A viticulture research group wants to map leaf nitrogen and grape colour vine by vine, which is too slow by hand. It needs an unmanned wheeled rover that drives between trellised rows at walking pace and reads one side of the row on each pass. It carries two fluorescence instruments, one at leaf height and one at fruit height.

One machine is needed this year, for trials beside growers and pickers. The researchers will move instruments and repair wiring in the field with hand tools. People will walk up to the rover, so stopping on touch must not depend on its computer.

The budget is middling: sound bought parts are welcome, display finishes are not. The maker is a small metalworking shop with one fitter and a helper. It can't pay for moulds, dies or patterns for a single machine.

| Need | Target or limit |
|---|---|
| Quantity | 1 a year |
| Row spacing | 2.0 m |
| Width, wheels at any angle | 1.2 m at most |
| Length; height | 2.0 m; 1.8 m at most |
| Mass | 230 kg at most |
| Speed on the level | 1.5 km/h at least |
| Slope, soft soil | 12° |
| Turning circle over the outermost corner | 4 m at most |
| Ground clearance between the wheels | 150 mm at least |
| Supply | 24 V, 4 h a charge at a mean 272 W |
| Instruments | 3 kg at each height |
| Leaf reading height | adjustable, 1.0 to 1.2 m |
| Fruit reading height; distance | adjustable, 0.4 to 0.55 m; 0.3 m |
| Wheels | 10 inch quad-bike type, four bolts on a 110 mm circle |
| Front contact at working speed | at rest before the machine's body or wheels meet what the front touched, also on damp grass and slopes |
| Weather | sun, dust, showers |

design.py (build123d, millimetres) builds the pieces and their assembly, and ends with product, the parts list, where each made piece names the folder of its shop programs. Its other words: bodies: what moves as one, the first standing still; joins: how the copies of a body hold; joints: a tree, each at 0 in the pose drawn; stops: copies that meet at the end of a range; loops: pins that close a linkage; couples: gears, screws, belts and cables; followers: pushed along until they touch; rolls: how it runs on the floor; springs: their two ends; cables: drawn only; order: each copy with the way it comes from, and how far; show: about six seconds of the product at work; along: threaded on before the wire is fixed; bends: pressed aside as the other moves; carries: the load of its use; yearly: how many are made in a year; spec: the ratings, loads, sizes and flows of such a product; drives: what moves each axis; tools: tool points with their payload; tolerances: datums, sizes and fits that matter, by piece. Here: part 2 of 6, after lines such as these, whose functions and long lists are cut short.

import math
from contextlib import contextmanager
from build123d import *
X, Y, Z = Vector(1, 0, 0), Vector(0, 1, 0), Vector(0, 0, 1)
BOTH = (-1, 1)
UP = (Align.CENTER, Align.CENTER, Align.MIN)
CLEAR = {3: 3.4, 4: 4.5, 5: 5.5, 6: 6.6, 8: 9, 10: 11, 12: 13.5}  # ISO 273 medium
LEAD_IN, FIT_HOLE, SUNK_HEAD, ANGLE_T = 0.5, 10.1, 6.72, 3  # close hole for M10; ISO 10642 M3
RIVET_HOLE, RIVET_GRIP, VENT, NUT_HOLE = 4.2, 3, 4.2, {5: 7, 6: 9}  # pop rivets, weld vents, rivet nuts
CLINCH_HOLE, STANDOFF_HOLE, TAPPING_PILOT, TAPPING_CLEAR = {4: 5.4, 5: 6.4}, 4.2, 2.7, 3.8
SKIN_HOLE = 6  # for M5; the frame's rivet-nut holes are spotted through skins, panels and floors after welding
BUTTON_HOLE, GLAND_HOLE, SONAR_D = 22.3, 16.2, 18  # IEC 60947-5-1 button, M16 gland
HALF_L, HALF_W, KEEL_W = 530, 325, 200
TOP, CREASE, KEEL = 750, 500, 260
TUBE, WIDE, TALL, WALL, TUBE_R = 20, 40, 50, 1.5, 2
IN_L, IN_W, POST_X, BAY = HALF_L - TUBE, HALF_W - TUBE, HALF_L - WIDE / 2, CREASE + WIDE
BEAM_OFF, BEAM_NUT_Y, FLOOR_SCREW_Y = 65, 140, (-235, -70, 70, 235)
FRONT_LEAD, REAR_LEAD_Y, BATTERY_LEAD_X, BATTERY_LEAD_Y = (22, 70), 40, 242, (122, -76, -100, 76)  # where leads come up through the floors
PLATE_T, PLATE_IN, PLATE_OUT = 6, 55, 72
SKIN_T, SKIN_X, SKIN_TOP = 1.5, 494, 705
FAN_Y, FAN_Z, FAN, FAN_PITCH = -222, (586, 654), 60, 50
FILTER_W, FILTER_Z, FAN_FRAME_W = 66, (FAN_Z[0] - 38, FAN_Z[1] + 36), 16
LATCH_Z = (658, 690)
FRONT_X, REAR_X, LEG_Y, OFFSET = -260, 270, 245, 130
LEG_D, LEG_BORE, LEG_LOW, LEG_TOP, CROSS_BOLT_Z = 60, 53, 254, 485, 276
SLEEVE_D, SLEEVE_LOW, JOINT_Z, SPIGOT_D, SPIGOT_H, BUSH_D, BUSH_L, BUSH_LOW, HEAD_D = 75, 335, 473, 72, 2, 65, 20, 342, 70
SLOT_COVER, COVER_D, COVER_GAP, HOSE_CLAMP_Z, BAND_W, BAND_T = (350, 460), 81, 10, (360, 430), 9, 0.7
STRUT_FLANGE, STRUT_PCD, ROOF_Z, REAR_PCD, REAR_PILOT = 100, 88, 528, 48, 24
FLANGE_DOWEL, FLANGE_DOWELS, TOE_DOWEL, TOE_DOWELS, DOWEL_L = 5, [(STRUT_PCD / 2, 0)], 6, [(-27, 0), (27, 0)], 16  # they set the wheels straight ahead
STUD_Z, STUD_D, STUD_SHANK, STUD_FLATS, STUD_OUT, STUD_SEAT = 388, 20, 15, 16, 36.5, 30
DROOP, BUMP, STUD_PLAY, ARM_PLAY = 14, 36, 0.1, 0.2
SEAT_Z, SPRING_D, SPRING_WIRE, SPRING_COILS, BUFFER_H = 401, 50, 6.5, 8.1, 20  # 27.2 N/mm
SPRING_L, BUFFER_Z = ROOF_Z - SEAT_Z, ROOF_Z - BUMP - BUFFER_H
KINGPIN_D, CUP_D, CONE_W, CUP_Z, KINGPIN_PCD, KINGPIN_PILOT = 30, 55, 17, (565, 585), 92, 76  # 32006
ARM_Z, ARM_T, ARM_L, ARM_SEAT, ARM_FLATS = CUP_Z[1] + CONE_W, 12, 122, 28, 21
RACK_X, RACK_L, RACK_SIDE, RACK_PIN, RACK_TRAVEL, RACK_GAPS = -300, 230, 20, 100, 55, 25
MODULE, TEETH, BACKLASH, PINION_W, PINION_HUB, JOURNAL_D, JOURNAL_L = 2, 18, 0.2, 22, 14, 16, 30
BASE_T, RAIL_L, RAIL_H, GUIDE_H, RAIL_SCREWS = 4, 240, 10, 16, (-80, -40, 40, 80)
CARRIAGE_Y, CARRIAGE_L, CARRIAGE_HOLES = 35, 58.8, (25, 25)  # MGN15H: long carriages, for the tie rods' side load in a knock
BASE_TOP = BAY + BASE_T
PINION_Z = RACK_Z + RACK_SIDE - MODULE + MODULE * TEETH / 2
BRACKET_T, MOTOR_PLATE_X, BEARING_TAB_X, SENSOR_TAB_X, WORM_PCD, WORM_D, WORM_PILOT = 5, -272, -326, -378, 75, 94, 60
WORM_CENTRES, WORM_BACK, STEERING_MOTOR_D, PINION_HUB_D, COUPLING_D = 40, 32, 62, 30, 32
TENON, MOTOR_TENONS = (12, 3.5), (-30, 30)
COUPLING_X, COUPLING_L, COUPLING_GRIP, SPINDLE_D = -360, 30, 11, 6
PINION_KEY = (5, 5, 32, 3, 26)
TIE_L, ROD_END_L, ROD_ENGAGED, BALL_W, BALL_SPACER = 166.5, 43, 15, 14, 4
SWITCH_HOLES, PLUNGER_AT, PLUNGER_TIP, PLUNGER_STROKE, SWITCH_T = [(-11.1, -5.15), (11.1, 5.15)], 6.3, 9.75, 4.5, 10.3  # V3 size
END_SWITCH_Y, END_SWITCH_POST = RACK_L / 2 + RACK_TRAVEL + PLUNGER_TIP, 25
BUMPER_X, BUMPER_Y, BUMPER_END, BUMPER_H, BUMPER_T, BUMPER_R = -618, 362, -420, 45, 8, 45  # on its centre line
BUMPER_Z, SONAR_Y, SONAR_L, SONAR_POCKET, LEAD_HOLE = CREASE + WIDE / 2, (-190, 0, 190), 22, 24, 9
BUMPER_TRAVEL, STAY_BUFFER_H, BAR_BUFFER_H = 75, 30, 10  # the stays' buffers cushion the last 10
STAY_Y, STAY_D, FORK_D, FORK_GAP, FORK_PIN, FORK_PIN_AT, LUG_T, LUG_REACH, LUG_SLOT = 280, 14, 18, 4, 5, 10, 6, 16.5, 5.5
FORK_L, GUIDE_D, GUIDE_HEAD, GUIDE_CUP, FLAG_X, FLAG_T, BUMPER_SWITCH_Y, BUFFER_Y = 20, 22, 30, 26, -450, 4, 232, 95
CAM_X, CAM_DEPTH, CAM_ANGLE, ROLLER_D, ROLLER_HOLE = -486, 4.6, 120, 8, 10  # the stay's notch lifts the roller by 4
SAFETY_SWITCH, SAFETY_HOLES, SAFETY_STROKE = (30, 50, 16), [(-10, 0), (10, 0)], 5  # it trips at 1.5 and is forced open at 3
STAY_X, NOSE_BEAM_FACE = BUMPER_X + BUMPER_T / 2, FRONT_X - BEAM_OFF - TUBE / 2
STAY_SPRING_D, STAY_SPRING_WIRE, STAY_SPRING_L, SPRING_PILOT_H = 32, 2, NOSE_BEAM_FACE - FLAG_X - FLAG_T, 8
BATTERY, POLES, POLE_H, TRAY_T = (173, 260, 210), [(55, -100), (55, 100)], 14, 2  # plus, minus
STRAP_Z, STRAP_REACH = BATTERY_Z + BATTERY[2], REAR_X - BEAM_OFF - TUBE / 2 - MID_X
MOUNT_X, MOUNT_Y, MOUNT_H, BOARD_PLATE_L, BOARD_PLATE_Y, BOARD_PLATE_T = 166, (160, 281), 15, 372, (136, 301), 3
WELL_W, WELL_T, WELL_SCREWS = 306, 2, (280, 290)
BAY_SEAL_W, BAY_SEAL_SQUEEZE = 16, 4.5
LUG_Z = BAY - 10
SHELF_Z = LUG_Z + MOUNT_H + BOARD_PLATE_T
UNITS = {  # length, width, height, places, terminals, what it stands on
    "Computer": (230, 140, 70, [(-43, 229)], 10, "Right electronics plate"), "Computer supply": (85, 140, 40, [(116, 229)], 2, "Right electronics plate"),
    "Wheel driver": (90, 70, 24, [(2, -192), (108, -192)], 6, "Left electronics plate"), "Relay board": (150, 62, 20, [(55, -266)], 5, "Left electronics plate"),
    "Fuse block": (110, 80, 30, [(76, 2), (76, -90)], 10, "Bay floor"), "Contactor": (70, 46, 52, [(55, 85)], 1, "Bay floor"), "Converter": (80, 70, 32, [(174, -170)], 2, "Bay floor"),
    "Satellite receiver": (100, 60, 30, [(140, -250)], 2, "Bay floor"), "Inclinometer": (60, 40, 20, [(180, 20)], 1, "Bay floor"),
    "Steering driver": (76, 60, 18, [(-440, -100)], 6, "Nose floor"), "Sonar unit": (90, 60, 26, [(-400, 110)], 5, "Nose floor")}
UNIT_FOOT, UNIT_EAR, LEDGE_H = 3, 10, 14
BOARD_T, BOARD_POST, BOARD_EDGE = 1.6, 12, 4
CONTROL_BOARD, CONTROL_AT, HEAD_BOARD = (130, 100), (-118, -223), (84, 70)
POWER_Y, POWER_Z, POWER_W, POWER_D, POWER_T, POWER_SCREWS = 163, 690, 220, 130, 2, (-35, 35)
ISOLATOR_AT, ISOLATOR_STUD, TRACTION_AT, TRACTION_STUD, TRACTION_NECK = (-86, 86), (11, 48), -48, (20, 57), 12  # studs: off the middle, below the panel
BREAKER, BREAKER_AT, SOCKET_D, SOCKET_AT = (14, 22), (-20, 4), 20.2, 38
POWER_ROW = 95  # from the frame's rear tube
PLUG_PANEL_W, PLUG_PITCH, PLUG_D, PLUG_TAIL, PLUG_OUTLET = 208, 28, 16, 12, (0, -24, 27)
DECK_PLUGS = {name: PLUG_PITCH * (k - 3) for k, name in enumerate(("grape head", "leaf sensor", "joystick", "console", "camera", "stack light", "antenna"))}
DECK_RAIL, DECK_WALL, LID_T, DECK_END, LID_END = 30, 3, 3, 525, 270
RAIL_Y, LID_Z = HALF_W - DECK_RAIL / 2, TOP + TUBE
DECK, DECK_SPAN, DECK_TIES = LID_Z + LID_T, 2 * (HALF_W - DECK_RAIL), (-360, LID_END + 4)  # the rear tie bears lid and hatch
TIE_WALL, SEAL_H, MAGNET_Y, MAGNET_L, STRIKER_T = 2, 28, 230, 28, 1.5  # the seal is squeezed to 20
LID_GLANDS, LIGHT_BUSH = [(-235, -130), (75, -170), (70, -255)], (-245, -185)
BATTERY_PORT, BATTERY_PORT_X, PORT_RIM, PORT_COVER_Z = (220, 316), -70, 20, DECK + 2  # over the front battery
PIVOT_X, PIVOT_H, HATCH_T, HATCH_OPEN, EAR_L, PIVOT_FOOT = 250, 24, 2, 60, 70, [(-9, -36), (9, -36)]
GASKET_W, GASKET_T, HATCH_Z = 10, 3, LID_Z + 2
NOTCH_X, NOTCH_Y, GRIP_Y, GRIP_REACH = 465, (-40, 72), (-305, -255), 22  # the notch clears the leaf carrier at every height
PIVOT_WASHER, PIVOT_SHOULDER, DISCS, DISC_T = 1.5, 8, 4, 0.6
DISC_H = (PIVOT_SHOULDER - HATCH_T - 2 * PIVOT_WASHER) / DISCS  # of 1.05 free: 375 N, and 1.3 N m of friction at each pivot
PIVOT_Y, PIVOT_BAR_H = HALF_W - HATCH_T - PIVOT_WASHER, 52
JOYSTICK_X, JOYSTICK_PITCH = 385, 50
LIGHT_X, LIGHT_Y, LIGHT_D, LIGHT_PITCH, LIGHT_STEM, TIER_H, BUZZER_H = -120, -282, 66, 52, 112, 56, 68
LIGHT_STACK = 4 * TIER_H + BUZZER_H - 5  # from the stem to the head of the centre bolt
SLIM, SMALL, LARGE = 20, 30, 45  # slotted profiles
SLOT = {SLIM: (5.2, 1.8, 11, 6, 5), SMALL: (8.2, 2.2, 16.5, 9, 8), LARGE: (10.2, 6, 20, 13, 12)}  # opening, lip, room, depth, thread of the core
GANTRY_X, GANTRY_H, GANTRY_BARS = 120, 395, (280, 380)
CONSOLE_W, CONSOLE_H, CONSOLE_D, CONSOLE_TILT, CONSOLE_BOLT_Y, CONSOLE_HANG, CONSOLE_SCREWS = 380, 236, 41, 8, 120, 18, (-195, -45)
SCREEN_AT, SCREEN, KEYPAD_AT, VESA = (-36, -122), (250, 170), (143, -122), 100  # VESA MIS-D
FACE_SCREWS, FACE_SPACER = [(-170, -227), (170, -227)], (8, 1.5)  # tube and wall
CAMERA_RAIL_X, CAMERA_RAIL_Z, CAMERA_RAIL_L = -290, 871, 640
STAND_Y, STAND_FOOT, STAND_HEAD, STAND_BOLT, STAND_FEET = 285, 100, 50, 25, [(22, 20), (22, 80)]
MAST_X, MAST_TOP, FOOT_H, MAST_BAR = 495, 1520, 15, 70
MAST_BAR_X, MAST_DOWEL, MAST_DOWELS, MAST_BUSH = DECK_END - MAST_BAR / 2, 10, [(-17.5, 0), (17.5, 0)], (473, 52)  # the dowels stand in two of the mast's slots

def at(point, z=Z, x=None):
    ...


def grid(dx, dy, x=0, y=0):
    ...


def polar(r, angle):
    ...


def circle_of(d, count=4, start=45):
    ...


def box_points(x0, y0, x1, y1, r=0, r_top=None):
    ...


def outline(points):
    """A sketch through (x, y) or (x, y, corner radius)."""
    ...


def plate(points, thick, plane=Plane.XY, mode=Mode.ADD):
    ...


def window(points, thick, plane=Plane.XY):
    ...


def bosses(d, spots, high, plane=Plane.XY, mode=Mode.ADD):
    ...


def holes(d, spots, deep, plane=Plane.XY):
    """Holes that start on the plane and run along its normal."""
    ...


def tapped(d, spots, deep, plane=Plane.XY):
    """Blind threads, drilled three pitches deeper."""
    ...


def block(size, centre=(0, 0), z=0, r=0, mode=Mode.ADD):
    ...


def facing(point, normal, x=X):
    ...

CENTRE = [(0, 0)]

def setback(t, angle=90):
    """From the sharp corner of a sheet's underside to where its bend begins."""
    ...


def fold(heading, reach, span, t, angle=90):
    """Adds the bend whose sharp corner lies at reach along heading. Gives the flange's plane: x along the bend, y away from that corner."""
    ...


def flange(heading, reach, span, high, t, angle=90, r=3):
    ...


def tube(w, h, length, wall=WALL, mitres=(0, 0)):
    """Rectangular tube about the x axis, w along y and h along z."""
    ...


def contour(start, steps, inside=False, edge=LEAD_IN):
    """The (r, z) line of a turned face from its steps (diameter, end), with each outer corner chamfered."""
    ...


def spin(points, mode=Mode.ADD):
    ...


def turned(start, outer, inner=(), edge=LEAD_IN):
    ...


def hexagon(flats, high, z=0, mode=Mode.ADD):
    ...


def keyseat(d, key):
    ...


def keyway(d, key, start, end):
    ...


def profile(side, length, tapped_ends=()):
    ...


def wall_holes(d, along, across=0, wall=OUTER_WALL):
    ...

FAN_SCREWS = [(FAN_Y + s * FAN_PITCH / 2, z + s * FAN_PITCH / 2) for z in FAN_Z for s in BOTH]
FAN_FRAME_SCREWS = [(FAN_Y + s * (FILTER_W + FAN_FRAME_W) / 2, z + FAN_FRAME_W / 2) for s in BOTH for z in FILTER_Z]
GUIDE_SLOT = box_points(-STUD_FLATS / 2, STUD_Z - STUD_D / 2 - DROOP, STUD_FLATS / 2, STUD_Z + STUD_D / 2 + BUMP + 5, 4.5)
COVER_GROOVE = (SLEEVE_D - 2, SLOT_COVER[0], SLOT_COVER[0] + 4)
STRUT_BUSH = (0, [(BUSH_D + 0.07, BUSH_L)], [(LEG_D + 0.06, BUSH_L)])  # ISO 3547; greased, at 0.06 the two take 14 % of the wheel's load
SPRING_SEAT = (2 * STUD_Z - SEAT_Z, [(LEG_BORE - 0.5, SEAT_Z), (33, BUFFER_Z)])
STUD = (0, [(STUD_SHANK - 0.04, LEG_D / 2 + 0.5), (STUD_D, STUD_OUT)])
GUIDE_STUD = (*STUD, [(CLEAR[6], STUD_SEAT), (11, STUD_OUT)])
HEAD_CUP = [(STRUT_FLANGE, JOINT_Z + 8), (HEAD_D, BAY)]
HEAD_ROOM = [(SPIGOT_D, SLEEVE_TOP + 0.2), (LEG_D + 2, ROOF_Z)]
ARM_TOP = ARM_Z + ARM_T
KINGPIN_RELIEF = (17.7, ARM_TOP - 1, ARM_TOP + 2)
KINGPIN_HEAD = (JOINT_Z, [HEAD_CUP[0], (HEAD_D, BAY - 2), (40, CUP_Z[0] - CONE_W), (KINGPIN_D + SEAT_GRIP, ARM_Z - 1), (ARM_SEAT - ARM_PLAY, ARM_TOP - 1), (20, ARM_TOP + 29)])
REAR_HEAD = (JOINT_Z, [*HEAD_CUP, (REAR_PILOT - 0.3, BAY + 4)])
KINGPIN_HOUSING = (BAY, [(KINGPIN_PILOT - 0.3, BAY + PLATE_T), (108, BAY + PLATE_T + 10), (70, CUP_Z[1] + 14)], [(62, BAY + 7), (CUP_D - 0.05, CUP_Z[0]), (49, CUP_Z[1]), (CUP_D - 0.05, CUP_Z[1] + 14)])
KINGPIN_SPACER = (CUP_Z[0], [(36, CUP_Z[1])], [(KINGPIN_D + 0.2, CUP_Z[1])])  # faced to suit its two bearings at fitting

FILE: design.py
def make_slot_cover():
    """A rigid half shell over a guide slot: it keeps the grease in and the soil out, and its rib lies in the sleeve's groove."""
    (low, high), (root, _, rib_top) = SLOT_COVER, COVER_GROOVE
    with BuildPart() as part:
        turned(low, [(COVER_D, high)], [(root + 0.4, rib_top - 0.4), (SLEEVE_D, high)], 0)
        window(box_points(-STUD_D / 2, GUIDE_SLOT[0][1], STUD_D / 2, GUIDE_SLOT[2][1], 3), STUD_OUT + 1.5, Plane.YZ)  # clears the stud's end
        split(bisect_by=Plane.YZ.offset(COVER_GAP / 2))
    return part.part


def make_hose_clamp():
    r = COVER_D / 2 + BAND_T
    with BuildPart() as part:
        bosses(2 * r, CENTRE, BAND_W)
        block((10, 16, BAND_W + 3), (r + 4, 0), -1.5, 1)
        plate(circle_of(8, 6), 9, facing((r + 4.5, 8, BAND_W / 2), Y))  # the worm's head
        holes(COVER_D, CENTRE, 2 * BAND_W, Plane.XY.offset(-2))
    return part.part


def make_grease_nipple():
    with BuildPart() as part:
        turned(-5.5, [(6, 3), (4.5, 6.5), (6.5, 10.5)], edge=0.7)
        hexagon(7, 3)
    return part.part


def make_strut_bush():
    with BuildPart() as part:
        turned(*STRUT_BUSH)
    return part.part


def make_spring_seat():
    with BuildPart() as part:
        turned(*SPRING_SEAT)
        holes(STUD_SHANK, [(0, STUD_Z)], LEG_D, Plane.YZ.offset(-LEG_D / 2))
        tapped(8, CENTRE, 23, facing(Z * BUFFER_Z, -Z))
    return part.part


def two_flats(across, start, end):
    for s in BOTH:
        window(box_points(-across, s * across / 2, across, s * across), end - start, Plane.XY.offset(start))


def make_guide_stud():
    with BuildPart() as part:
        turned(*GUIDE_STUD)
        two_flats(STUD_FLATS - STUD_PLAY, 0, STUD_OUT)
    return part.part


def make_tapped_stud():
    with BuildPart() as part:
        turned(*STUD)
        two_flats(STUD_FLATS - STUD_PLAY, 0, STUD_OUT)
        tapped(6, CENTRE, 18)
    return part.part


def head_room():
    return contour(JOINT_Z, HEAD_ROOM, True)[:-2] + [(HEAD_ROOM[-1][0] / 2, ROOF_Z), (0, ROOF_Z)]


def strut_head(shape):
    turned(*shape)
    spin(head_room() + [(0, JOINT_Z)], Mode.SUBTRACT)
    holes(CLEAR[6], circle_of(STRUT_PCD), HEAD_CUP[0][1] - JOINT_Z, Plane.XY.offset(JOINT_Z))
    holes(FLANGE_DOWEL, FLANGE_DOWELS, HEAD_CUP[0][1] - JOINT_Z, Plane.XY.offset(JOINT_Z))


def make_kingpin_head():
    d, start, end = KINGPIN_RELIEF
    with BuildPart() as part:
        strut_head(KINGPIN_HEAD)
        spin(box_points(d / 2, start, d, end), Mode.SUBTRACT)
        two_flats(ARM_FLATS - ARM_PLAY, ARM_Z - 0.5, ARM_TOP)
    return part.part


def make_rear_head():
    with BuildPart() as part:
        strut_head(REAR_HEAD)
        holes(8, circle_of(REAR_PCD), BAY - ROOF_Z, Plane.XY.offset(ROOF_Z))
        holes(TOE_DOWEL, TOE_DOWELS, BAY - ROOF_Z, Plane.XY.offset(ROOF_Z))
    return part.part


def make_strut_spring():
    with BuildPart() as part:
        turned(0, [(SPRING_D, SPRING_L)], [(SPRING_D - 2 * SPRING_WIRE, SPRING_L)], 0)
    return part.part


def make_bump_stop():
    with BuildPart() as part:
        turned(-20, [(8, 0), (30, BUFFER_H)])
    return part.part


def make_kingpin_housing():
    with BuildPart() as part:
        turned(*KINGPIN_HOUSING)
        holes(CLEAR[8], circle_of(KINGPIN_PCD), 10, Plane.XY.offset(BAY + PLATE_T))
    return part.part


def make_kingpin_spacer():
    with BuildPart() as part:
        turned(*KINGPIN_SPACER)
    return part.part


# ================================================================ steering
TIE_HALF = TIE_L / 2 - ROD_END_L + ROD_ENGAGED
TIE_THREAD = 26
TIE_ROD = (-TIE_HALF, [(10, 4 + TIE_THREAD - TIE_HALF), (13, TIE_HALF - TIE_THREAD - 4), (10, TIE_HALF)])
ROD_SPACER = (0, [(14, BALL_SPACER)], [(10.2, BALL_SPACER)], 0.3)
PINION = (-PINION_W / 2, [(MODULE * (TEETH + 2), PINION_W / 2), (PINION_HUB_D, PINION_W / 2 + PINION_HUB)], [(JOURNAL_D, PINION_W / 2 + PINION_HUB)])
WORM_X = MOTOR_PLATE_X + BRACKET_T
WORM_SHAFT_L = WORM_X - RACK_X + PINION_W / 2 + JOURNAL_L
WORM_BOLTS = [polar(WORM_PCD / 2, angle) for angle in (-10, 90, 190)]
AXIS_H = PINION_Z - BASE_TOP
BASE_BOLTS = grid(2 * BEAM_OFF, 2 * BEAM_NUT_Y, FRONT_X - RACK_X)
BASE_GLANDS = [(FRONT_X + FRONT_LEAD[0] - RACK_X, s * FRONT_LEAD[1]) for s in BOTH]
CARRIAGE_SCREWS = [p for s in BOTH for p in grid(*CARRIAGE_HOLES, 0, s * CARRIAGE_Y)]
END_SWITCH_POSTS = [(-s * x, s * (END_SWITCH_Y - y)) for s in BOTH for x, y in SWITCH_HOLES]


def make_steering_arm():
    with BuildPart() as part:
        plate([(-24, -26, 20), (ARM_L + 13, -12, 11), (ARM_L + 13, 12, 11), (-24, 26, 20)], ARM_T)
        with BuildSketch():
            Circle(ARM_SEAT / 2)
            Rectangle(ARM_SEAT + 2, ARM_FLATS, mode=Mode.INTERSECT)
        extrude(amount=ARM_T, mode=Mode.SUBTRACT)
        holes(FIT_HOLE, [(ARM_L, 0)], ARM_T)
    return part.part


def make_tie_rod():
    with BuildPart() as part:
        turned(*TIE_ROD)
    return part.part


def make_rod_spacer():
    with BuildPart() as part:
        turned(*ROD_SPACER)
    return part.part


def make_rack():
    flank = math.tan(math.radians(20))
    gap, line = (math.pi * MODULE / 2 + BACKLASH) / 2, RACK_SIDE - MODULE
    with BuildPart() as part:
        block((RACK_L, RACK_SIDE, RACK_SIDE))
        with BuildSketch(Plane.XZ):
            with GridLocations(math.pi * MODULE, 0, RACK_GAPS, 1):
                add(outline([(s * (gap + rise * flank), line + rise) for s, rise in ((-1, MODULE), (-1, -1.25 * MODULE), (1, -1.25 * MODULE), (1, MODULE))]))
        extrude(amount=RACK_SIDE, both=True, mode=Mode.SUBTRACT)
        holes(10, [(-RACK_PIN, 0), (RACK_PIN, 0)], RACK_SIDE)
        tapped(3, [(x, 0) for x in RAIL_SCREWS], 8)
    return part.part


def make_pinion():
    pitch_r = MODULE * TEETH / 2
    base_r, root_r, tip_r = pitch_r * math.cos(math.radians(20)), pitch_r - 1.25 * MODULE, pitch_r + MODULE + 0.2
    involute = lambda r: math.degrees(math.tan(a := math.acos(base_r / r)) - a)
    half_gap = lambda r: 90 / TEETH + math.degrees(BACKLASH / 2 / pitch_r) + involute(r) - involute(pitch_r)
    radii = [base_r + (tip_r - base_r) * k / 5 for k in range(6)]
    with BuildSketch() as gap:
        with BuildLine():
            for s in BOTH:
                Spline(*[polar(r, s * half_gap(r)) for r in radii])
                Line(polar(root_r, s * half_gap(base_r)), polar(base_r, s * half_gap(base_r)))
            Line(*[polar(root_r, s * half_gap(base_r)) for s in BOTH])
            ThreePointArc(polar(tip_r, -half_gap(tip_r)), (tip_r, 0), polar(tip_r, half_gap(tip_r)))
        make_face()
    with BuildPart() as part:
        turned(*PINION)
        with BuildSketch():
            with PolarLocations(0, TEETH, 180 / TEETH):
                add(gap.sketch)
        extrude(amount=PINION_W / 2, both=True, mode=Mode.SUBTRACT)
        keyway(JOURNAL_D, PINION_KEY, -PINION_W / 2, PINION_W / 2 + PINION_HUB)
        holes(5, [(0, (PINION_W + PINION_HUB) / 2)], PINION_HUB_D / 2, Plane.XZ)
    return part.part


def make_steering_base():
    front, back, reach = SENSOR_TAB_X - RACK_X - 8, FRONT_X + BEAM_OFF + TUBE / 2 - RACK_X, LEG_Y - PLATE_IN - 1
    half = [(front, 26, 4), (-36, 50, 4), (-36, reach, 4), (back, reach, 4)]
    with BuildPart() as part:
        plate(half + [(x, -y, r) for x, y, r in half[::-1]], BASE_T)
        holes(CLEAR[6], BASE_BOLTS, BASE_T)
        holes(STANDOFF_HOLE, END_SWITCH_POSTS, BASE_T)
        with Locations(*[at((x, y, 0), -Z) for x, y in CARRIAGE_SCREWS]):
            CounterSinkHole(CLEAR[3] / 2, SUNK_HEAD / 2, counter_sink_angle=90)
        holes(GLAND_HOLE, BASE_GLANDS, BASE_T)
        for x, thick, places in ((MOTOR_PLATE_X, PLATE_T, MOTOR_TENONS), (BEARING_TAB_X, BRACKET_T, [0]), (SENSOR_TAB_X, BRACKET_T, [0])):
            for y in places:
                block((thick + 0.2, TENON[0] + 0.2, BASE_T), (x + thick / 2 - RACK_X, y), mode=Mode.SUBTRACT)
    return part.part


def tenons(places, thick):
    """They stand in the base's slots; the shoulders beside them set the pinion's height."""
    for u in places:
        block((*TENON, thick), (u, -AXIS_H - TENON[1] / 2))


def make_steering_motor_plate():
    """Seat and pilot are cut after welding, in line with the bush."""
    with BuildPart() as part:
        plate(box_points(-AXIS_H, -AXIS_H, AXIS_H, AXIS_H, 0, 4), PLATE_T)
        tenons(MOTOR_TENONS, PLATE_T)
        holes(WORM_PILOT, CENTRE, PLATE_T)
        holes(WORM_D + 1, CENTRE, PLATE_T, Plane.XY.offset(BRACKET_T))
        holes(CLEAR[6], WORM_BOLTS, PLATE_T)
    return part.part


def make_bearing_tab():
    with BuildPart() as part:
        plate(box_points(-18, -AXIS_H, 18, 18, 0, 5), BRACKET_T)
        tenons([0], BRACKET_T)
        holes(JOURNAL_D + 2, CENTRE, BRACKET_T)
    return part.part


def make_sensor_tab():
    with BuildPart() as part:
        plate(box_points(-12, -AXIS_H, 12, 13, 0, 5), BRACKET_T)
        tenons([0], BRACKET_T)
        holes(CLEAR[10], CENTRE, BRACKET_T)  # lets the potentiometer centre on the shaft, and turn to its zero
    return part.part


def make_rack_stop():
    """Edge on to the rail, for the 1670 N of a stalled motor."""
    with BuildPart() as part:
        plate(box_points(0, 0, 13, GUIDE_H - 1, 0, 1), PLATE_T)
    return part.part


def make_steering_motor():
    """A worm gearmotor; its shaft leaves the face z = 0 along +z.
    The gear is sized for knocks, not for the motor: a tyre that meets a trunk at full speed puts 42 N m on it, 62 near lock."""
    back = facing((0, 0, 0), -Z, -X)
    with BuildPart() as part:
        turned(-58, [(WORM_D, 0), (WORM_PILOT - 0.03, 3)])
        worm = facing((-48, WORM_CENTRES, -WORM_BACK), X, Y)
        bosses(42, CENTRE, 100, worm)
        bosses(STEERING_MOTOR_D, CENTRE, 108, worm.offset(100))
        holes(6, WORM_BOLTS, 14, back)
        holes(JOURNAL_D + 0.05, CENTRE, 33, back.offset(-3))
    return part.part


def make_steering_shaft():
    with BuildPart() as part:
        turned(-30, [(JOURNAL_D - 0.02, WORM_SHAFT_L)])
        keyseat(JOURNAL_D, PINION_KEY)
    return part.part


def make_potentiometer():
    with BuildPart() as part:
        turned(-19, [(22, 0), (10, 8)])
        holes(SPINDLE_D + 0.1, CENTRE, 16, facing(Z * 8, -Z))
        block((10, 6, 12), (0, 13), -16)
    return part.part


def make_potentiometer_shaft():
    with BuildPart() as part:
        turned(-8, [(SPINDLE_D, COUPLING_X + COUPLING_GRIP - SENSOR_TAB_X)])
    return part.part


def make_beam_coupling():
    with BuildPart() as part:
        turned(0, [(COUPLING_D, 9), (COUPLING_D - 2, COUPLING_L - 9), (COUPLING_D, COUPLING_L)], [(SPINDLE_D, COUPLING_L / 2), (JOURNAL_D - 0.02, COUPLING_L)])
    return part.part


def make_pinion_bush():
    with BuildPart() as part:
        turned(-8, [(JOURNAL_D + 2.04, 0), (JOURNAL_D + 8, 1)], [(JOURNAL_D + 0.05, 1)], 0.2)
    return part.part


def rail_section(play=0):
    half = [(7.5 + play, -play), (7.5 + play, 5.5 + play), (6.3 + play, 6.5), (7.5 + play, 7.5 - play), (7.5 + play, RAIL_H + play)]
    return half + [(-y, z) for y, z in half[::-1]]


def make_guide_rail():
    with BuildPart() as part:
        plate(rail_section(), RAIL_L, Plane.YZ.offset(-RAIL_L / 2))
        with Locations(*[(x, 0, RAIL_H) for x in RAIL_SCREWS]):
            CounterBoreHole(1.75, 3, 4.5)
    return part.part


def make_guide_carriage():
    with BuildPart() as part:
        block((CARRIAGE_L, 32, GUIDE_H - 4), z=4)
        window(rail_section(0.03), CARRIAGE_L, Plane.YZ.offset(-CARRIAGE_L / 2))
        holes(3, grid(*CARRIAGE_HOLES[::-1]), 5, facing(Z * GUIDE_H, -Z))
    return part.part


def make_rod_end():
    with BuildPart() as part:
        Cylinder(13, 10.5, rotation=(90, 0, 0))
        bosses(15, CENTRE, ROD_END_L - 11, Plane.XY.offset(-ROD_END_L))
        hexagon(17, 6.5, -ROD_END_L)
        holes(10, CENTRE, 20, Plane.XY.offset(-ROD_END_L))
        Sphere(9.55, rotation=(90, 0, 0), mode=Mode.SUBTRACT)
    return part.part


def make_rod_end_ball():
    with BuildPart() as part:
        Sphere(9.5)
        Box(20, 20, BALL_W, mode=Mode.INTERSECT)
        Hole(5)
    return part.part


def make_microswitch():
    with BuildPart() as part:
        block((27.8, 15.9, SWITCH_T), r=2)
        block((2.9, 12, 4.1), (PLUNGER_AT, PLUNGER_TIP - 5.2), 2.95, mode=Mode.SUBTRACT)
        for y in (-3, 2):
            block((8, 0.5, 4.8), (-17.9, y), 2.7)
        holes(3.1, SWITCH_HOLES, SWITCH_T)
    return part.part


def make_switch_plunger():
    with BuildPart() as part:
        block((2.8, 9, 4), (PLUNGER_AT, PLUNGER_TIP - 4.5), 3, 1)
    return part.part


# ================================================================ bumper
# The bar is pinned to two stays that slide each by itself, so a push on one corner swings it and cannot wedge them.
STAY = (FORK_GAP, [(FORK_D, FORK_L), (STAY_D - 0.1, FLAG_X - STAY_X)])
FORK_SLOT, FORK_FLOOR = LUG_T + 0.5, LUG_REACH + 1.5
STAY_BORE = STAY_D + 0.2
GUIDE_RELIEF, GUIDE_THREAD_END = (GUIDE_D - 2.3, TUBE - WALL, TUBE - WALL + 3), TUBE + 12
STAY_GUIDE = (-SKIN_T, [(GUIDE_HEAD - 0.2, TUBE - WALL), (GUIDE_D, GUIDE_THREAD_END), (GUIDE_D - 2.5, FLAG_X + HALF_L)],
              [(GUIDE_CUP, STAY_X + FORK_L + BUMPER_TRAVEL + HALF_L), (STAY_BORE, FLAG_X + HALF_L)])

CAM_ROOT = STAY_D / 2 - CAM_DEPTH
ROLLER_AT = STAY_Y - BUMPER_SWITCH_Y - CAM_ROOT - ROLLER_D / 2 / math.sin(math.radians(CAM_ANGLE / 2))  # from the safety switch's middle
SPRING_PILOT = (0, [(STAY_SPRING_D - 2 * STAY_SPRING_WIRE - 0.5, SPRING_PILOT_H)], [(CLEAR[6], SPRING_PILOT_H / 2), (11, SPRING_PILOT_H)])


def make_bumper():
    depth, half = BUMPER_END - BUMPER_X, BUMPER_T / 2
    low, face = Plane.XY.offset(-BUMPER_H / 2), Plane.YZ.offset(-half)
    bow = lambda off: [(depth, -BUMPER_Y - off), (-off, -BUMPER_Y - off, BUMPER_R + off), (-off, BUMPER_Y + off, BUMPER_R + off), (depth, BUMPER_Y + off)]
    with BuildPart() as part:
        plate(bow(half), BUMPER_H, low)
        window(bow(-half), BUMPER_H, low)
        holes(SONAR_D + 0.2, [(y, 0) for y in SONAR_Y], BUMPER_T, face)
    return part.part


def bumper_lug(low, high):
    """A long foot for the weld, and a tongue that follows the fork into the guide's cup."""
    plate([(0, -25), (3, -25), (3, low, 1), (LUG_REACH, low, 4), (LUG_REACH, high, 4), (3, high, 1), (3, 25), (0, 25)], LUG_T)


def make_pivot_lug():
    with BuildPart() as part:
        bumper_lug(-FORK_D / 2, FORK_D / 2)
        holes(FORK_PIN + 0.2, [(FORK_PIN_AT, 0)], LUG_T)
    return part.part


def make_slotted_lug():
    with BuildPart() as part:
        bumper_lug(-6.5, LUG_SLOT + 6)  # the slot's ends bear no load
        with BuildSketch(), Locations((FORK_PIN_AT, LUG_SLOT / 2 - 0.5)):
            SlotCenterToCenter(LUG_SLOT + 1, FORK_PIN + 0.2, rotation=90)
        extrude(amount=LUG_T, mode=Mode.SUBTRACT)
    return part.part


def make_bumper_stay():
    """The bar's back lies on z = 0. The safety switch's roller rests in the notch, and the shank holds it pressed over the rest of the stroke."""
    notch, (rise, run) = CAM_X - STAY_X, polar(STAY_D, CAM_ANGLE / 2)
    with BuildPart() as part:
        turned(*STAY)
        window([(CAM_ROOT, notch), *[(CAM_ROOT + rise, notch + s * run) for s in BOTH]], STAY_D, Plane.XZ.offset(-STAY_D / 2))
        block((2 * FORK_D, FORK_SLOT, FORK_FLOOR), mode=Mode.SUBTRACT)
        holes(FORK_PIN, [(0, FORK_PIN_AT)], FORK_D, Plane.XZ.offset(-FORK_D / 2))
        tapped(6, CENTRE, 14, facing(Z * (FLAG_X - STAY_X), -Z))
    return part.part


def make_stay_guide():
    """Its head lies inside the crease tube and bears on the back wall; the fork stops on the floor of its cup."""
    d, start, end = GUIDE_RELIEF
    with BuildPart() as part:
        turned(*STAY_GUIDE)
        spin(box_points(d / 2, start, d, end), Mode.SUBTRACT)
        holes(ROLLER_HOLE, [(0, CAM_X + HALF_L)], GUIDE_D, Plane.YZ)
    return part.part


def make_stay_spring():
    with BuildPart() as part:
        turned(0, [(STAY_SPRING_D, STAY_SPRING_L)], [(STAY_SPRING_D - 2 * STAY_SPRING_WIRE, STAY_SPRING_L)], 0)
    return part.part


def make_spring_pilot():
    with BuildPart() as part:
        turned(*SPRING_PILOT)
    return part.part


def make_switch_flag():
    """It seats the spring, ends the stay's way out, and holds the switch pressed until the bumper moves."""
    reach = STAY_Y - BUMPER_SWITCH_Y + 12
    with BuildPart() as part:
        plate([(-18, -18, 4), (18, -18, 4), (22, -10, 4), (reach, -10, 3), (reach, 10, 3), (22, 10, 4), (18, 18, 4), (-18, 18, 4)], FLAG_T)
        holes(CLEAR[6], CENTRE, FLAG_T)
    return part.part


def make_safety_switch():
    _, length, thick = SAFETY_SWITCH
    head = facing((0, length / 2, thick / 2), Y)
    with BuildPart() as part:
        block(SAFETY_SWITCH, r=2)
        bosses(12, CENTRE, 6, head)
        holes(ROLLER_D - 0.9, CENTRE, 20, head.offset(-14))
        holes(4.2, SAFETY_HOLES, thick)
    return part.part


def make_roller_plunger():
    middle = SAFETY_SWITCH[2] / 2
    with BuildPart() as part:
        bosses(ROLLER_D - 1, CENTRE, 22, facing((0, ROLLER_AT, middle), -Y))
        bosses(ROLLER_D, [(0, ROLLER_AT)], 4, Plane.XY.offset(middle - 2))
    return part.part


def make_buffer(high, stud_length):
    with BuildPart() as part:
        turned(-stud_length, [(6, 0), (20, high)])
    return part.part


def make_lead_bush():
    with BuildPart() as part:
        turned(-TUBE - 3, [(LEAD_HOLE + 1.4, -TUBE - 0.2), (LEAD_HOLE, 0), (LEAD_HOLE + 4, 1.5)], [(6.2, 1.5)], 0.3)
    return part.part


def make_grommet():
    with BuildPart() as part:
        turned(-3.5, [(LEAD_HOLE + 2, -1.5), (LEAD_HOLE + 0.4, 1.5), (LEAD_HOLE + 4, 3.5)], [(6.1, 3.5)], 0.3)
    return part.part


def make_sonar():
    """A bare, flush M18 transducer, driven by the sonar unit in the hull; its bezel lies on z = 0."""
    with BuildPart() as part:
        turned(-SONAR_L, [(SONAR_D, 0), (22, 1.2)], edge=0.4)
        holes(14, CENTRE, 1, Plane.XY.offset(0.7))
    return part.part


# ================================================================ supply and electronics
def unit_screws(name, x=0, y=0):
    length, width = UNITS[name][:2]
    return [(x + s * (length - UNIT_EAR) / 2, y + s * (width / 2 - UNIT_EAR)) for s in BOTH]


def board_holes(size, x=0, y=0):
    return grid(size[0] - 2 * BOARD_EDGE, size[1] - 2 * BOARD_EDGE, x, y)


def screws_on(sheet):
    return [p for name, unit in UNITS.items() if unit[5] == sheet for place in unit[3] for p in unit_screws(name, *place)]


MOUNTS = {s: [(e * MOUNT_X, s * y) for e in BOTH for y in MOUNT_Y] for s in BOTH}
WELL_NUTS = {s: [p for p in grid(*WELL_SCREWS) if p[1] * s > 0] for s in BOTH}
BATTERY_LEADS = [(BATTERY_LEAD_X - REAR_X, y) for y in BATTERY_LEAD_Y]


def electronics_plate(s, name):
    inner, outer = BOARD_PLATE_Y
    plate(box_points(-BOARD_PLATE_L / 2, s * inner, BOARD_PLATE_L / 2, s * outer, 3), BOARD_PLATE_T)
    holes(CLEAR[6], MOUNTS[s], BOARD_PLATE_T)
    holes(CLINCH_HOLE[4], screws_on(name) + WELL_NUTS[s], BOARD_PLATE_T)


def make_left_electronics_plate():
    with BuildPart() as part:
        electronics_plate(-1, "Left electronics plate")
        holes(STANDOFF_HOLE, board_holes(CONTROL_BOARD, *CONTROL_AT), BOARD_PLATE_T)
    return part.part


def make_right_electronics_plate():
    with BuildPart() as part:
        electronics_plate(1, "Right electronics plate")
    return part.part


def make_bay_seal():
    """It hangs under an electronics plate's edge and presses on both beams and the crease rail."""
    x, y, w = STRAP_REACH + BAY_SEAL_SQUEEZE, IN_W + BAY_SEAL_SQUEEZE, BAY_SEAL_W
    with BuildPart() as part:
        plate(box_points(-x, BOARD_PLATE_Y[0], x, y, 0, BAY_SEAL_SQUEEZE), MOUNT_H)
        window(box_points(w - x, 0, x - w, y - w, 0, 3), MOUNT_H)
    return part.part


def make_well_cover():
    """It carries nothing, and closes the batteries' well between the electronics plates."""
    with BuildPart() as part:
        block((BOARD_PLATE_L, WELL_W, WELL_T), r=3)
        holes(CLEAR[5], grid(*WELL_SCREWS), WELL_T)
    return part.part


def make_well_seal():
    edge, half = STRAP_REACH + BAY_SEAL_SQUEEZE, BOARD_PLATE_Y[0]
    with BuildPart() as part:
        plate(box_points(edge - BAY_SEAL_W, -half, edge, half), SHELF_Z - LUG_Z)
    return part.part


def unit_terminals(name):
    length, width, _, _, ways, _ = UNITS[name]
    return [((k + 0.5 - ways / 2) * (length - 2 * UNIT_EAR - 8) / ways, 6 - width / 2) for k in range(ways)]


def unit_case(name, fins=0):
    """A foot with two ears, a case, and a ledge of terminals along its -y side. Gives the case's length, and the unit's width and height."""
    length, width, height = UNITS[name][:3]
    inner = length - 2 * UNIT_EAR
    block((length, width, UNIT_FOOT), r=3)
    holes(CLEAR[4], unit_screws(name), UNIT_FOOT)
    block((inner, width - 12, height), (0, 6))
    block((inner - 4, 12, LEDGE_H), (0, 6 - width / 2))
    holes(4.6, unit_terminals(name), 2, Plane.XY.offset(LEDGE_H - 2))
    if fins:
        with Locations((0, 6, height)), GridLocations(inner / (fins + 1), 0, fins, 1):
            Box(inner / (fins + 1) / 2, width, height / 3, mode=Mode.SUBTRACT)
    return inner, width, height


def make_computer():
    with BuildPart() as part:
        unit_case("Computer", fins=16)
    return part.part


def make_computer_supply():
    with BuildPart() as part:
        unit_case("Computer supply", fins=9)
    return part.part


def make_converter():
    with BuildPart() as part:
        unit_case("Converter", fins=6)
    return part.part


def make_fuse_block():
    with BuildPart() as part:
        _, _, height = unit_case("Fuse block")
        with Locations((0, 6, height)), GridLocations(36, 12, 2, 4):
            Box(19, 5, 8, align=UP)
    return part.part


def make_wheel_driver():
    with BuildPart() as part:
        unit_case("Wheel driver", fins=7)
    return part.part


def make_steering_driver():
    with BuildPart() as part:
        unit_case("Steering driver", fins=5)
    return part.part


def make_relay_board():
    with BuildPart() as part:
        _, width, height = unit_case("Relay board")
        with Locations((0, 6, height)), GridLocations(16, 0, 7, 1):
            Box(1.5, width - 12, 28, mode=Mode.SUBTRACT)
    return part.part


def make_contactor():
    with BuildPart() as part:
        _, _, height = unit_case("Contactor")
        bosses(7, [(-13, 6), (13, 6)], 10, Plane.XY.offset(height))
    return part.part


def make_satellite_receiver():
    with BuildPart() as part:
        _, _, height = unit_case("Satellite receiver")
        bosses(11, [(0, 6)], 10, Plane.XY.offset(height))  # TNC socket
    return part.part


def make_inclinometer():
    with BuildPart() as part:
        unit_case("Inclinometer")
    return part.part


def make_sonar_unit():
    with BuildPart() as part:
        unit_case("Sonar unit")
    return part.part


def make_control_board():
    with BuildPart() as part:
        block((*CONTROL_BOARD, BOARD_T))
        holes(3.2, board_holes(CONTROL_BOARD), BOARD_T)
    return part.part


def make_head_board():
    with BuildPart() as part:
        block((*HEAD_BOARD, BOARD_T))
        holes(3.2, board_holes(HEAD_BOARD), BOARD_T)
    return part.part


def make_battery():
    """BCI group 24, at its largest."""
    with BuildPart() as part:
        block(BATTERY, r=8)
        fillet(part.edges().group_by(Axis.Z)[0], 3)
        block((76, 120, 34), z=BATTERY[2] - 34, r=8, mode=Mode.SUBTRACT)
        block((24, 120, 10), z=BATTERY[2] - 10)  # the handle, sunk in the lid
        bosses(17, POLES, POLE_H, Plane.XY.offset(BATTERY[2]))
        holes(6, POLES, POLE_H, Plane.XY.offset(BATTERY[2] + 2))
    return part.part


def make_terminal_fuse():
    with BuildPart() as part:
        block((16, 26, 2), (0, 4), r=3)
        holes(CLEAR[6], CENTRE, 2)
        block((22, 20, 18), (0, 24), -7, 2)
    return part.part


def make_ring_lug():
    with BuildPart() as part:
        block((20, 12, 1), (4, 0), r=5)
        holes(CLEAR[6], CENTRE, 1)
        bosses(6, [(0, 2)], 10, Plane.YZ.offset(10))
    return part.part


def hatch_panel(width):
    """A shelf under the hatch, hung from the frame's rear tube."""
    plate(box_points(-width / 2, -POWER_D, width / 2, -setback(POWER_T), 4, 0), POWER_T)
    back = flange(Y, 0, (-width / 2, width / 2), TOP - 8 - POWER_Z, POWER_T)
    holes(CLEAR[5], [(u, TOP - WIDE / 2 - POWER_Z) for u in POWER_SCREWS], POWER_T, back)


def make_power_panel():
    with BuildPart() as part:
        hatch_panel(POWER_W)
        for u in BREAKER_AT:
            block((BREAKER[0] + 0.2, BREAKER[1] + 0.2, POWER_T), (u, -POWER_ROW), mode=Mode.SUBTRACT)
        for d, places in ((BUTTON_HOLE, ISOLATOR_AT), (TRACTION_NECK + 0.2, [TRACTION_AT]), (SOCKET_D, [SOCKET_AT])):
            holes(d, [(u, -POWER_ROW) for u in places], POWER_T)
    return part.part


def make_plug_panel():
    with BuildPart() as part:
        hatch_panel(PLUG_PANEL_W)
        holes(GLAND_HOLE, [(u, -POWER_ROW) for u in DECK_PLUGS.values()], POWER_T)
    return part.part


def make_deck_socket():
    with BuildPart() as part:
        turned(-PLUG_TAIL, [(PLUG_D, 0), (19, 2), (PLUG_D, 10)])
    return part.part


def make_deck_plug():
    with BuildPart() as part:
        turned(3, [(19, 16), (14, 34)], edge=1)
        holes(PLUG_D, CENTRE, 10)
        bosses(12, [(0, PLUG_OUTLET[2])], -PLUG_OUTLET[1], Plane.XZ)
    return part.part


def snap_in(size, deep):
    """A panel part with its bezel on z = 0 and a sprung barb at each end."""
    w, half = size[0], size[1] / 2
    block((w + 3, size[1] + 3, 2), r=1)
    block((w, size[1] - 5, deep), z=-deep)
    for s in BOTH:
        arm = [(half - 1, 0), (half, 0), (half, -POWER_T - 0.1), (half + 0.7, -POWER_T - 0.1), (half - 0.2, -10), (half - 1, -10)]
        plate([(s * y, z) for y, z in arm], w / 2, Plane.YZ.offset(-w / 4))
        block((6.3, 0.8, 8), (0, s * 5), -deep - 8)


def make_battery_isolator():
    """The panel's underside lies on z = 0."""
    off, deep = ISOLATOR_STUD
    with BuildPart() as part:
        turned(12 - deep, [(40, 0), (22, 14)])
        block((20, 6, 24), z=14, r=2)
        bosses(8, [(0, -off), (0, off)], 12, Plane.XY.offset(-deep))
    return part.part


def make_traction_breaker():
    """The panel's underside lies on z = 0; the signal contact's tabs stand between the studs."""
    off, deep = TRACTION_STUD
    with BuildPart() as part:
        block((19, 56, deep - 12), z=12 - deep, r=2)
        turned(0, [(TRACTION_NECK, 11), (7, 27)])
        bosses(8, [(0, -off), (0, off)], 12, Plane.XY.offset(-deep))
        for s in BOTH:
            block((4.8, 0.8, 12), (0, s * 5), -deep)
    return part.part


def make_breaker():
    with BuildPart() as part:
        snap_in(BREAKER, 32)
        bosses(7, CENTRE, 8)
    return part.part


def make_charging_socket():
    with BuildPart() as part:
        turned(-14, [(20, 0), (24, 2), (19, 9)])
        holes(15, CENTRE, 2, facing(Z * 9, -Z))
        holes(2.5, circle_of(8, 3), 9)  # the live contacts lie sunk
    return part.part


def contact_block():
    block((10, 19, 33), z=-47)


def make_stop_button():
    with BuildPart() as part:
        turned(-14, [(22, 0), (29.5, 11)])
        contact_block()
    return part.part


def make_stop_mushroom():
    with BuildPart() as part:
        spin([(0, 11), (10, 11), (10, 17), (17, 17, 1), (17, 28, 5), (0, 30)])
    return part.part


def make_reset_switch():
    with BuildPart() as part:
        turned(-14, [(22, 0), (28, 12)])
        block((30, 36, 3), r=2)
        block((7, 28, 12), z=12, r=2)
        contact_block()
    return part.part


def make_fan():
    with BuildPart() as part:
        block((FAN, FAN, 25), r=4)
        holes(FAN - 3, CENTRE, 25)
        holes(4, grid(FAN_PITCH, FAN_PITCH), 25)
        bosses(26, CENTRE, 22, Plane.XY.offset(3))
        with Locations((0, 0, 24)), PolarLocations(20, 4):
            Box(19, 3, 2)
        with Locations((0, 0, 12)), PolarLocations(19, 7):
            Box(15, 16, 1.2, rotation=(50, 0, 0))
    return part.part


def filter_outline(rim):
    return box_points(FAN_Y - FILTER_W / 2 - rim, FILTER_Z[0] - rim, FAN_Y + FILTER_W / 2 + rim, FILTER_Z[1] + rim, 3)


def make_fan_frame():
    with BuildPart() as part:
        plate(filter_outline(FAN_FRAME_W), ANGLE_T)
        window(filter_outline(0.5), ANGLE_T)
        holes(CLEAR[4], FAN_FRAME_SCREWS, ANGLE_T)
    return part.part


def make_fan_filter():
    with BuildPart() as part:
        plate(filter_outline(0), 4)
        for z in FAN_Z:
            bosses(FAN, [(FAN_Y, z)], 6)
            holes(FAN - 4, [(FAN_Y, z)], 2, Plane.XY.offset(4))
            for rise in range(-24, 25, 6):
                block((2 * round(math.sqrt((FAN / 2 - 3) ** 2 - (abs(rise) + 2) ** 2)), 4, 4), (FAN_Y, z + rise), mode=Mode.SUBTRACT)
        holes(CLEAR[4], FAN_SCREWS, 4)
    return part.part


# ================================================================ deck
DECK_L, DECK_MID = DECK_END + HALF_L, (DECK_END - HALF_L) / 2
STAND_X = CAMERA_RAIL_X - SMALL / 2
STAND_SCREWS = [(STAND_X - x, s * (STAND_Y - y)) for s in BOTH for x, y in STAND_FEET]
LIGHT_SCREWS = [(LIGHT_X + s * LIGHT_PITCH / 2, LIGHT_Y) for s in BOTH]
PIVOT_SCREWS = [(PIVOT_X + x, s * (PIVOT_Y + y)) for s in BOTH for x, y in PIVOT_FOOT]
GANTRY_SCREWS = [(GANTRY_X, s * (RAIL_Y - SMALL / 2 - 18)) for s in BOTH]
PORT_SCREWS = [(BATTERY_PORT_X + i * (BATTERY_PORT[0] + PORT_RIM) / 2, j * (BATTERY_PORT[1] + PORT_RIM) / 2) for i in (-1, 0, 1) for j in (-1, 0, 1) if i or j]
LID_NUTS = STAND_SCREWS + LIGHT_SCREWS + PIVOT_SCREWS + GANTRY_SCREWS + PORT_SCREWS
MAGNETS = [(MAST_X, s * MAGNET_Y) for s in BOTH]


def deck_rail():
    tube(DECK_RAIL, TUBE, DECK_L, DECK_WALL)
    holes(CLEAR[8], [(GANTRY_X - DECK_MID, 0)], TUBE)
    holes(16, [(GANTRY_X - DECK_MID, 0)], TUBE, facing((0, 0, 0), -Z))  # way in for the gantry screw
    wall_holes(NUT_HOLE[6], [s * POST_X - DECK_MID for s in BOTH], wall=facing(Y * -DECK_RAIL / 2, Y))


def make_left_deck_rail():
    with BuildPart() as part:
        deck_rail()
    return part.part


def make_right_deck_rail():
    with BuildPart() as part:
        deck_rail()
        mirror(about=Plane.XZ, mode=Mode.REPLACE)
    return part.part


def make_deck_tie():
    with BuildPart() as part:
        tube(TUBE, TUBE, DECK_SPAN, TIE_WALL)
        wall_holes(VENT, [0])
    return part.part


def make_mast_bar():
    """It lies across the deck."""
    deck = facing((0, MAST_BAR_X, -TUBE / 2), Z, -Y)
    with BuildPart() as part:
        Box(DECK_SPAN, MAST_BAR, TUBE)
        holes(CLEAR[12], [(MAST_X, 0)], TUBE, deck)
        holes(MAST_DOWEL, [(MAST_X + x, y) for x, y in MAST_DOWELS], TUBE, deck)
        holes(12, MAGNETS, TUBE, deck)
        holes(LEAD_HOLE, [MAST_BUSH], TUBE, deck)
    return part.part


def make_lid():
    with BuildPart() as part:
        plate(box_points(-HALF_L, -HALF_W, LID_END, HALF_W, 3), LID_T)
        holes(CLINCH_HOLE[5], LID_NUTS, LID_T)
        holes(CLEAR[8], [(GANTRY_X, s * RAIL_Y) for s in BOTH], LID_T)
        holes(GLAND_HOLE, LID_GLANDS, LID_T)
        holes(LEAD_HOLE, [LIGHT_BUSH], LID_T)
        block((*BATTERY_PORT, LID_T), (BATTERY_PORT_X, 0), r=10, mode=Mode.SUBTRACT)
    return part.part


def port_blank(thick):
    block((*[side + 2 * PORT_RIM for side in BATTERY_PORT], thick), (BATTERY_PORT_X, 0), r=10)
    holes(SKIN_HOLE, PORT_SCREWS, thick)


def make_battery_cover():
    with BuildPart() as part:
        port_blank(HATCH_T)
    return part.part


def make_battery_cover_gasket():
    with BuildPart() as part:
        port_blank(GASKET_T)
        block((*BATTERY_PORT, GASKET_T), (BATTERY_PORT_X, 0), r=10, mode=Mode.SUBTRACT)
    return part.part


def make_deck_seal():
    with BuildPart() as part:
        block((DECK_SPAN, SEAL_H, TUBE - 2))
    return part.part


def make_hatch_gasket():
    front, side, w = LID_END + 4, DECK_SPAN / 2 + TUBE_R + GASKET_W, GASKET_W
    with BuildPart() as part:
        plate(box_points(front, -side, NOTCH_X, side, 3), GASKET_T)
        window(box_points(front + w, w - side, NOTCH_X - w, side - w, 3), GASKET_T)
    return part.part


def make_hatch():
    """Its pivot lies above the origin."""
    t, high = HATCH_T, DECK + PIVOT_H - HATCH_Z
    front, back, notch, side = LID_END + 4 - PIVOT_X, HALF_L - PIVOT_X, NOTCH_X - PIVOT_X, HALF_W - setback(t)
    near, far = NOTCH_Y
    nose = polar(36, 180 + math.degrees(math.asin(PIVOT_H / 36)) - HATCH_OPEN)  # lands on the lid when the hatch is open
    ear = [(front, setback(t)), (front + EAR_L, setback(t)), (front + EAR_L, high - 10, 6), (4, high + 13, 8), (nose[0] + 4, nose[1] + high + 8, 3), (nose[0], nose[1] + high), (-7, high - 12, 6), (front, high - 14, 2)]
    with BuildPart() as part:
        plate([(front, -side), (back, -side, 4), (back, near, 4), (notch, near, 4), (notch, far, 4), (back, far, 4), (back, side, 4), (front, side)], t)
        plate(box_points(back, GRIP_Y[0], back + GRIP_REACH - setback(t, -90), GRIP_Y[1]), t)
        flange(X, back + GRIP_REACH, (-GRIP_Y[1], -GRIP_Y[0]), 20, t, -90, r=6)
        for s in BOTH:
            plane = fold(Y * s, HALF_W, sorted((s * front, s * (front + EAR_L))), t)
            plate([(s * p[0], *p[1:]) for p in ear], t, plane)
            holes(8.3, [(0, high)], t, plane)
        holes(CLEAR[4], [(JOYSTICK_X - PIVOT_X, s * JOYSTICK_PITCH / 2) for s in BOTH], t)
        holes(GLAND_HOLE, [(JOYSTICK_X - PIVOT_X, 0)], t)
    return part.part


def make_pivot_bracket():
    t = ANGLE_T
    with BuildPart() as part:
        plate(box_points(-17, -45, 17, -setback(t), 3, 0), t)
        holes(CLEAR[5], PIVOT_FOOT, t)
        cheek = flange(Y, 0, (-17, 17), PIVOT_BAR_H + SLIM / 2, t, r=7)
        holes(6.2, [(0, PIVOT_H)], t, cheek)
        holes(CLEAR[5], [(0, PIVOT_BAR_H)], t, cheek)
    return part.part


def make_pivot_bar():
    with BuildPart() as part:
        profile(SLIM, 2 * (PIVOT_Y - ANGLE_T), [0, 1])
    return part.part


def make_disc_spring():
    """As fitted."""
    with BuildPart() as part:
        spin([(8, 0), (8, DISC_T), (4.1, DISC_H), (4.1, DISC_H - DISC_T)])
    return part.part


def make_pivot_screw():
    with BuildPart() as part:
        turned(-11, [(6, 0), (8, PIVOT_SHOULDER), (13, PIVOT_SHOULDER + 5)], edge=0.3)
        hexagon(4, 3, PIVOT_SHOULDER + 2, Mode.SUBTRACT)
    return part.part


def make_hatch_magnet():
    with BuildPart() as part:
        turned(-MAGNET_L, [(12, 0)])
        hexagon(6, 4, -MAGNET_L, Mode.SUBTRACT)
    return part.part


def make_magnet_striker():
    with BuildPart() as part:
        bosses(9, CENTRE, STRIKER_T)
    return part.part


def make_joystick_base():
    with BuildPart() as part:
        turned(0, [(72, 34)], edge=3)
        holes(4, [(0, s * JOYSTICK_PITCH / 2) for s in BOTH], 10)
    return part.part


def make_joystick_lever():
    with BuildPart() as part:
        spin([(0, 34), (20, 34), (16, 44), (6, 56), (5, 78), (11, 88, 4), (9, 102, 5), (0, 102)])
    return part.part


# The latch lies on z = 0 and draws along y; y is the height above the floor.
KEEPER_Z = TOP + TUBE / 2


def make_latch_base():
    with BuildPart() as part:
        plate(box_points(-8, LATCH_Z[0] - 8, 8, LATCH_Z[1] + 16), 11)
        window(box_points(-6.5, LATCH_Z[0] - 8, 6.5, LATCH_Z[1] + 16), 11, Plane.XY.offset(WALL))
        holes(RIVET_HOLE, [(0, z) for z in LATCH_Z], WALL)
    return part.part


def make_latch_lever():
    low, high, wire = LATCH_Z[0] - 16, LATCH_Z[1] + 18, 3
    apex = KEEPER_Z + (4 + wire / 2) * math.sqrt(2)  # the vee centres the deck on its keeper
    with BuildPart() as part:
        plate([(low, 10), (low + 14, 3), (high, 3), (high, 15, 5), (low + 14, 15), (low, 17)], 19, Plane.YZ.offset(-9.5))
        window(box_points(-8, low, 8, high), 13.5)
        holes(9, [(0, z) for z in LATCH_Z], 20)
        with BuildLine(Plane.XY.offset(6)) as bail:
            FilletPolyline((-10.5, high - 30), (-10.5, apex - 10.5), (0, apex), (10.5, apex - 10.5), (10.5, high - 30), radius=5)
        with BuildSketch(facing((-10.5, high - 30, 6), Y)):
            Circle(wire / 2)
        sweep(path=bail.line)
    return part.part


def make_latch_keeper():
    with BuildPart() as part:
        turned(-13, [(6, 0), (13, 4.4), (8, 7.6), (12, 10)], edge=0.4)
    return part.part


def make_light_stem():
    with BuildPart() as part:
        spin([(8, 0), (35, 0), (35, 5, 1), (17, 5, 2), (12.5, 16), (12.5, 80), (20, 84), (20, 102), (LIGHT_D / 2, 106, 2), (LIGHT_D / 2, LIGHT_STEM),
              (2.5, LIGHT_STEM), (2.5, LIGHT_STEM - 14), (8, LIGHT_STEM - 14)])
        for z in (86, 95):
            spin(box_points(19, z, 23, z + 5, 1.5))  # ribs of the collar
        block((5, 30, 4.2), (0, 20), mode=Mode.SUBTRACT)  # way out for the lead
        block((5, 12, 9), (0, 6), mode=Mode.SUBTRACT)
        holes(CLEAR[5], [(s * LIGHT_PITCH / 2, 0) for s in BOTH], 5)
    return part.part


def make_light_tier():
    with BuildPart() as part:
        turned(0, [(LIGHT_D - 3, 3), (LIGHT_D, TIER_H)], edge=1)
        holes(CLEAR[5], CENTRE, TIER_H)
    return part.part


def make_light_buzzer():
    with BuildPart() as part:
        turned(0, [(LIGHT_D - 4, BUZZER_H - 18), (LIGHT_D - 14, BUZZER_H - 14), (LIGHT_D - 4, BUZZER_H)], edge=2)
        holes(CLEAR[5], CENTRE, BUZZER_H)
        holes(11, CENTRE, 5, facing(Z * BUZZER_H, -Z))
    return part.part


def make_light_bolt():
    with BuildPart() as part:
        turned(-LIGHT_STACK - 12, [(5, 0), (10, 4)])
        block((1.2, 10, 1.5), z=2.5, mode=Mode.SUBTRACT)
    return part.part


# ================================================================ gantry, console, antenna
def make_gantry_post():
    with BuildPart() as part:
        profile(SMALL, GANTRY_H, [0])
        holes(SLOT[SMALL][0] - 0.1, [(0, z) for z in GANTRY_BARS], SMALL, Plane.XZ.offset(-SMALL / 2))
    return part.part


def make_gantry_bar():
    with BuildPart() as part:
        profile(SMALL, 2 * RAIL_Y - SMALL, [0, 1])
    return part.part


def make_corner_bracket():
    with BuildPart() as part:
        plate([(0, 0), (28, 0), (28, 4), (4, 28), (0, 28)], 26, Plane.XY.offset(-13))
        window(box_points(4, 4, 28, 28), 20, Plane.XY.offset(-10))
        holes(CLEAR[6], [(18, 0)], 4, Plane.YZ)
        holes(CLEAR[6], [(18, 0)], 4, facing((0, 0, 0), Y))
    return part.part


def make_slot_connector():
    """An angle that lies in two slots, and keys the console's bar against turning."""
    _, lip, room, _, _ = SLOT[SMALL]
    deep = NUT_DEPTH[SMALL]
    with BuildPart() as part:
        plate([(-deep, -deep), (28, -deep), (28, -0.6), (-0.6, -0.6), (-0.6, 28), (-deep, 28)], 8, Plane.XY.offset(-4))
        for corners in ((4, -lip - 2.5, 28, -lip), (-lip - 2.5, 4, -lip, 28)):
            plate(box_points(*corners), room - 1, Plane.XY.offset(0.5 - room / 2))
        holes(6, [(18, 0)], deep, Plane.YZ.offset(-deep))
        holes(6, [(18, 0)], deep, Plane.XZ)
    return part.part

def make_console_back():
    """It hangs from the bend at y = 0."""
    t, half = ANGLE_T, CONSOLE_W / 2 - SKIN_T
    flat = half - setback(t)
    with BuildPart() as part:
        plate(box_points(-flat, -CONSOLE_H, flat, -setback(t, CONSOLE_TILT)), t)
        tab = flange(Y, 0, (-flat, flat), CONSOLE_HANG + 13, t, CONSOLE_TILT)
        holes(CLEAR[6], [(s * CONSOLE_BOLT_Y, CONSOLE_HANG) for s in BOTH], t, tab)
        for s in BOTH:
            side = flange(X * s, half, sorted((s * 14, s * (CONSOLE_H - 8))), 28, t)
            holes(CLINCH_HOLE[4], [(-s * v, 17) for v in CONSOLE_SCREWS], t, side)
        holes(CLEAR[4], grid(VESA, VESA, *SCREEN_AT), t)
        holes(24, [CONSOLE_PLUG], t)
        holes(CLINCH_HOLE[4], FACE_SCREWS, t)
    return part.part


CONSOLE_PLUG, CONSOLE_PLUG_L = (-130, -200), 22
SHELL_H, DISPLAY_D = CONSOLE_H - 4, CONSOLE_D - ANGLE_T - SKIN_T - 2
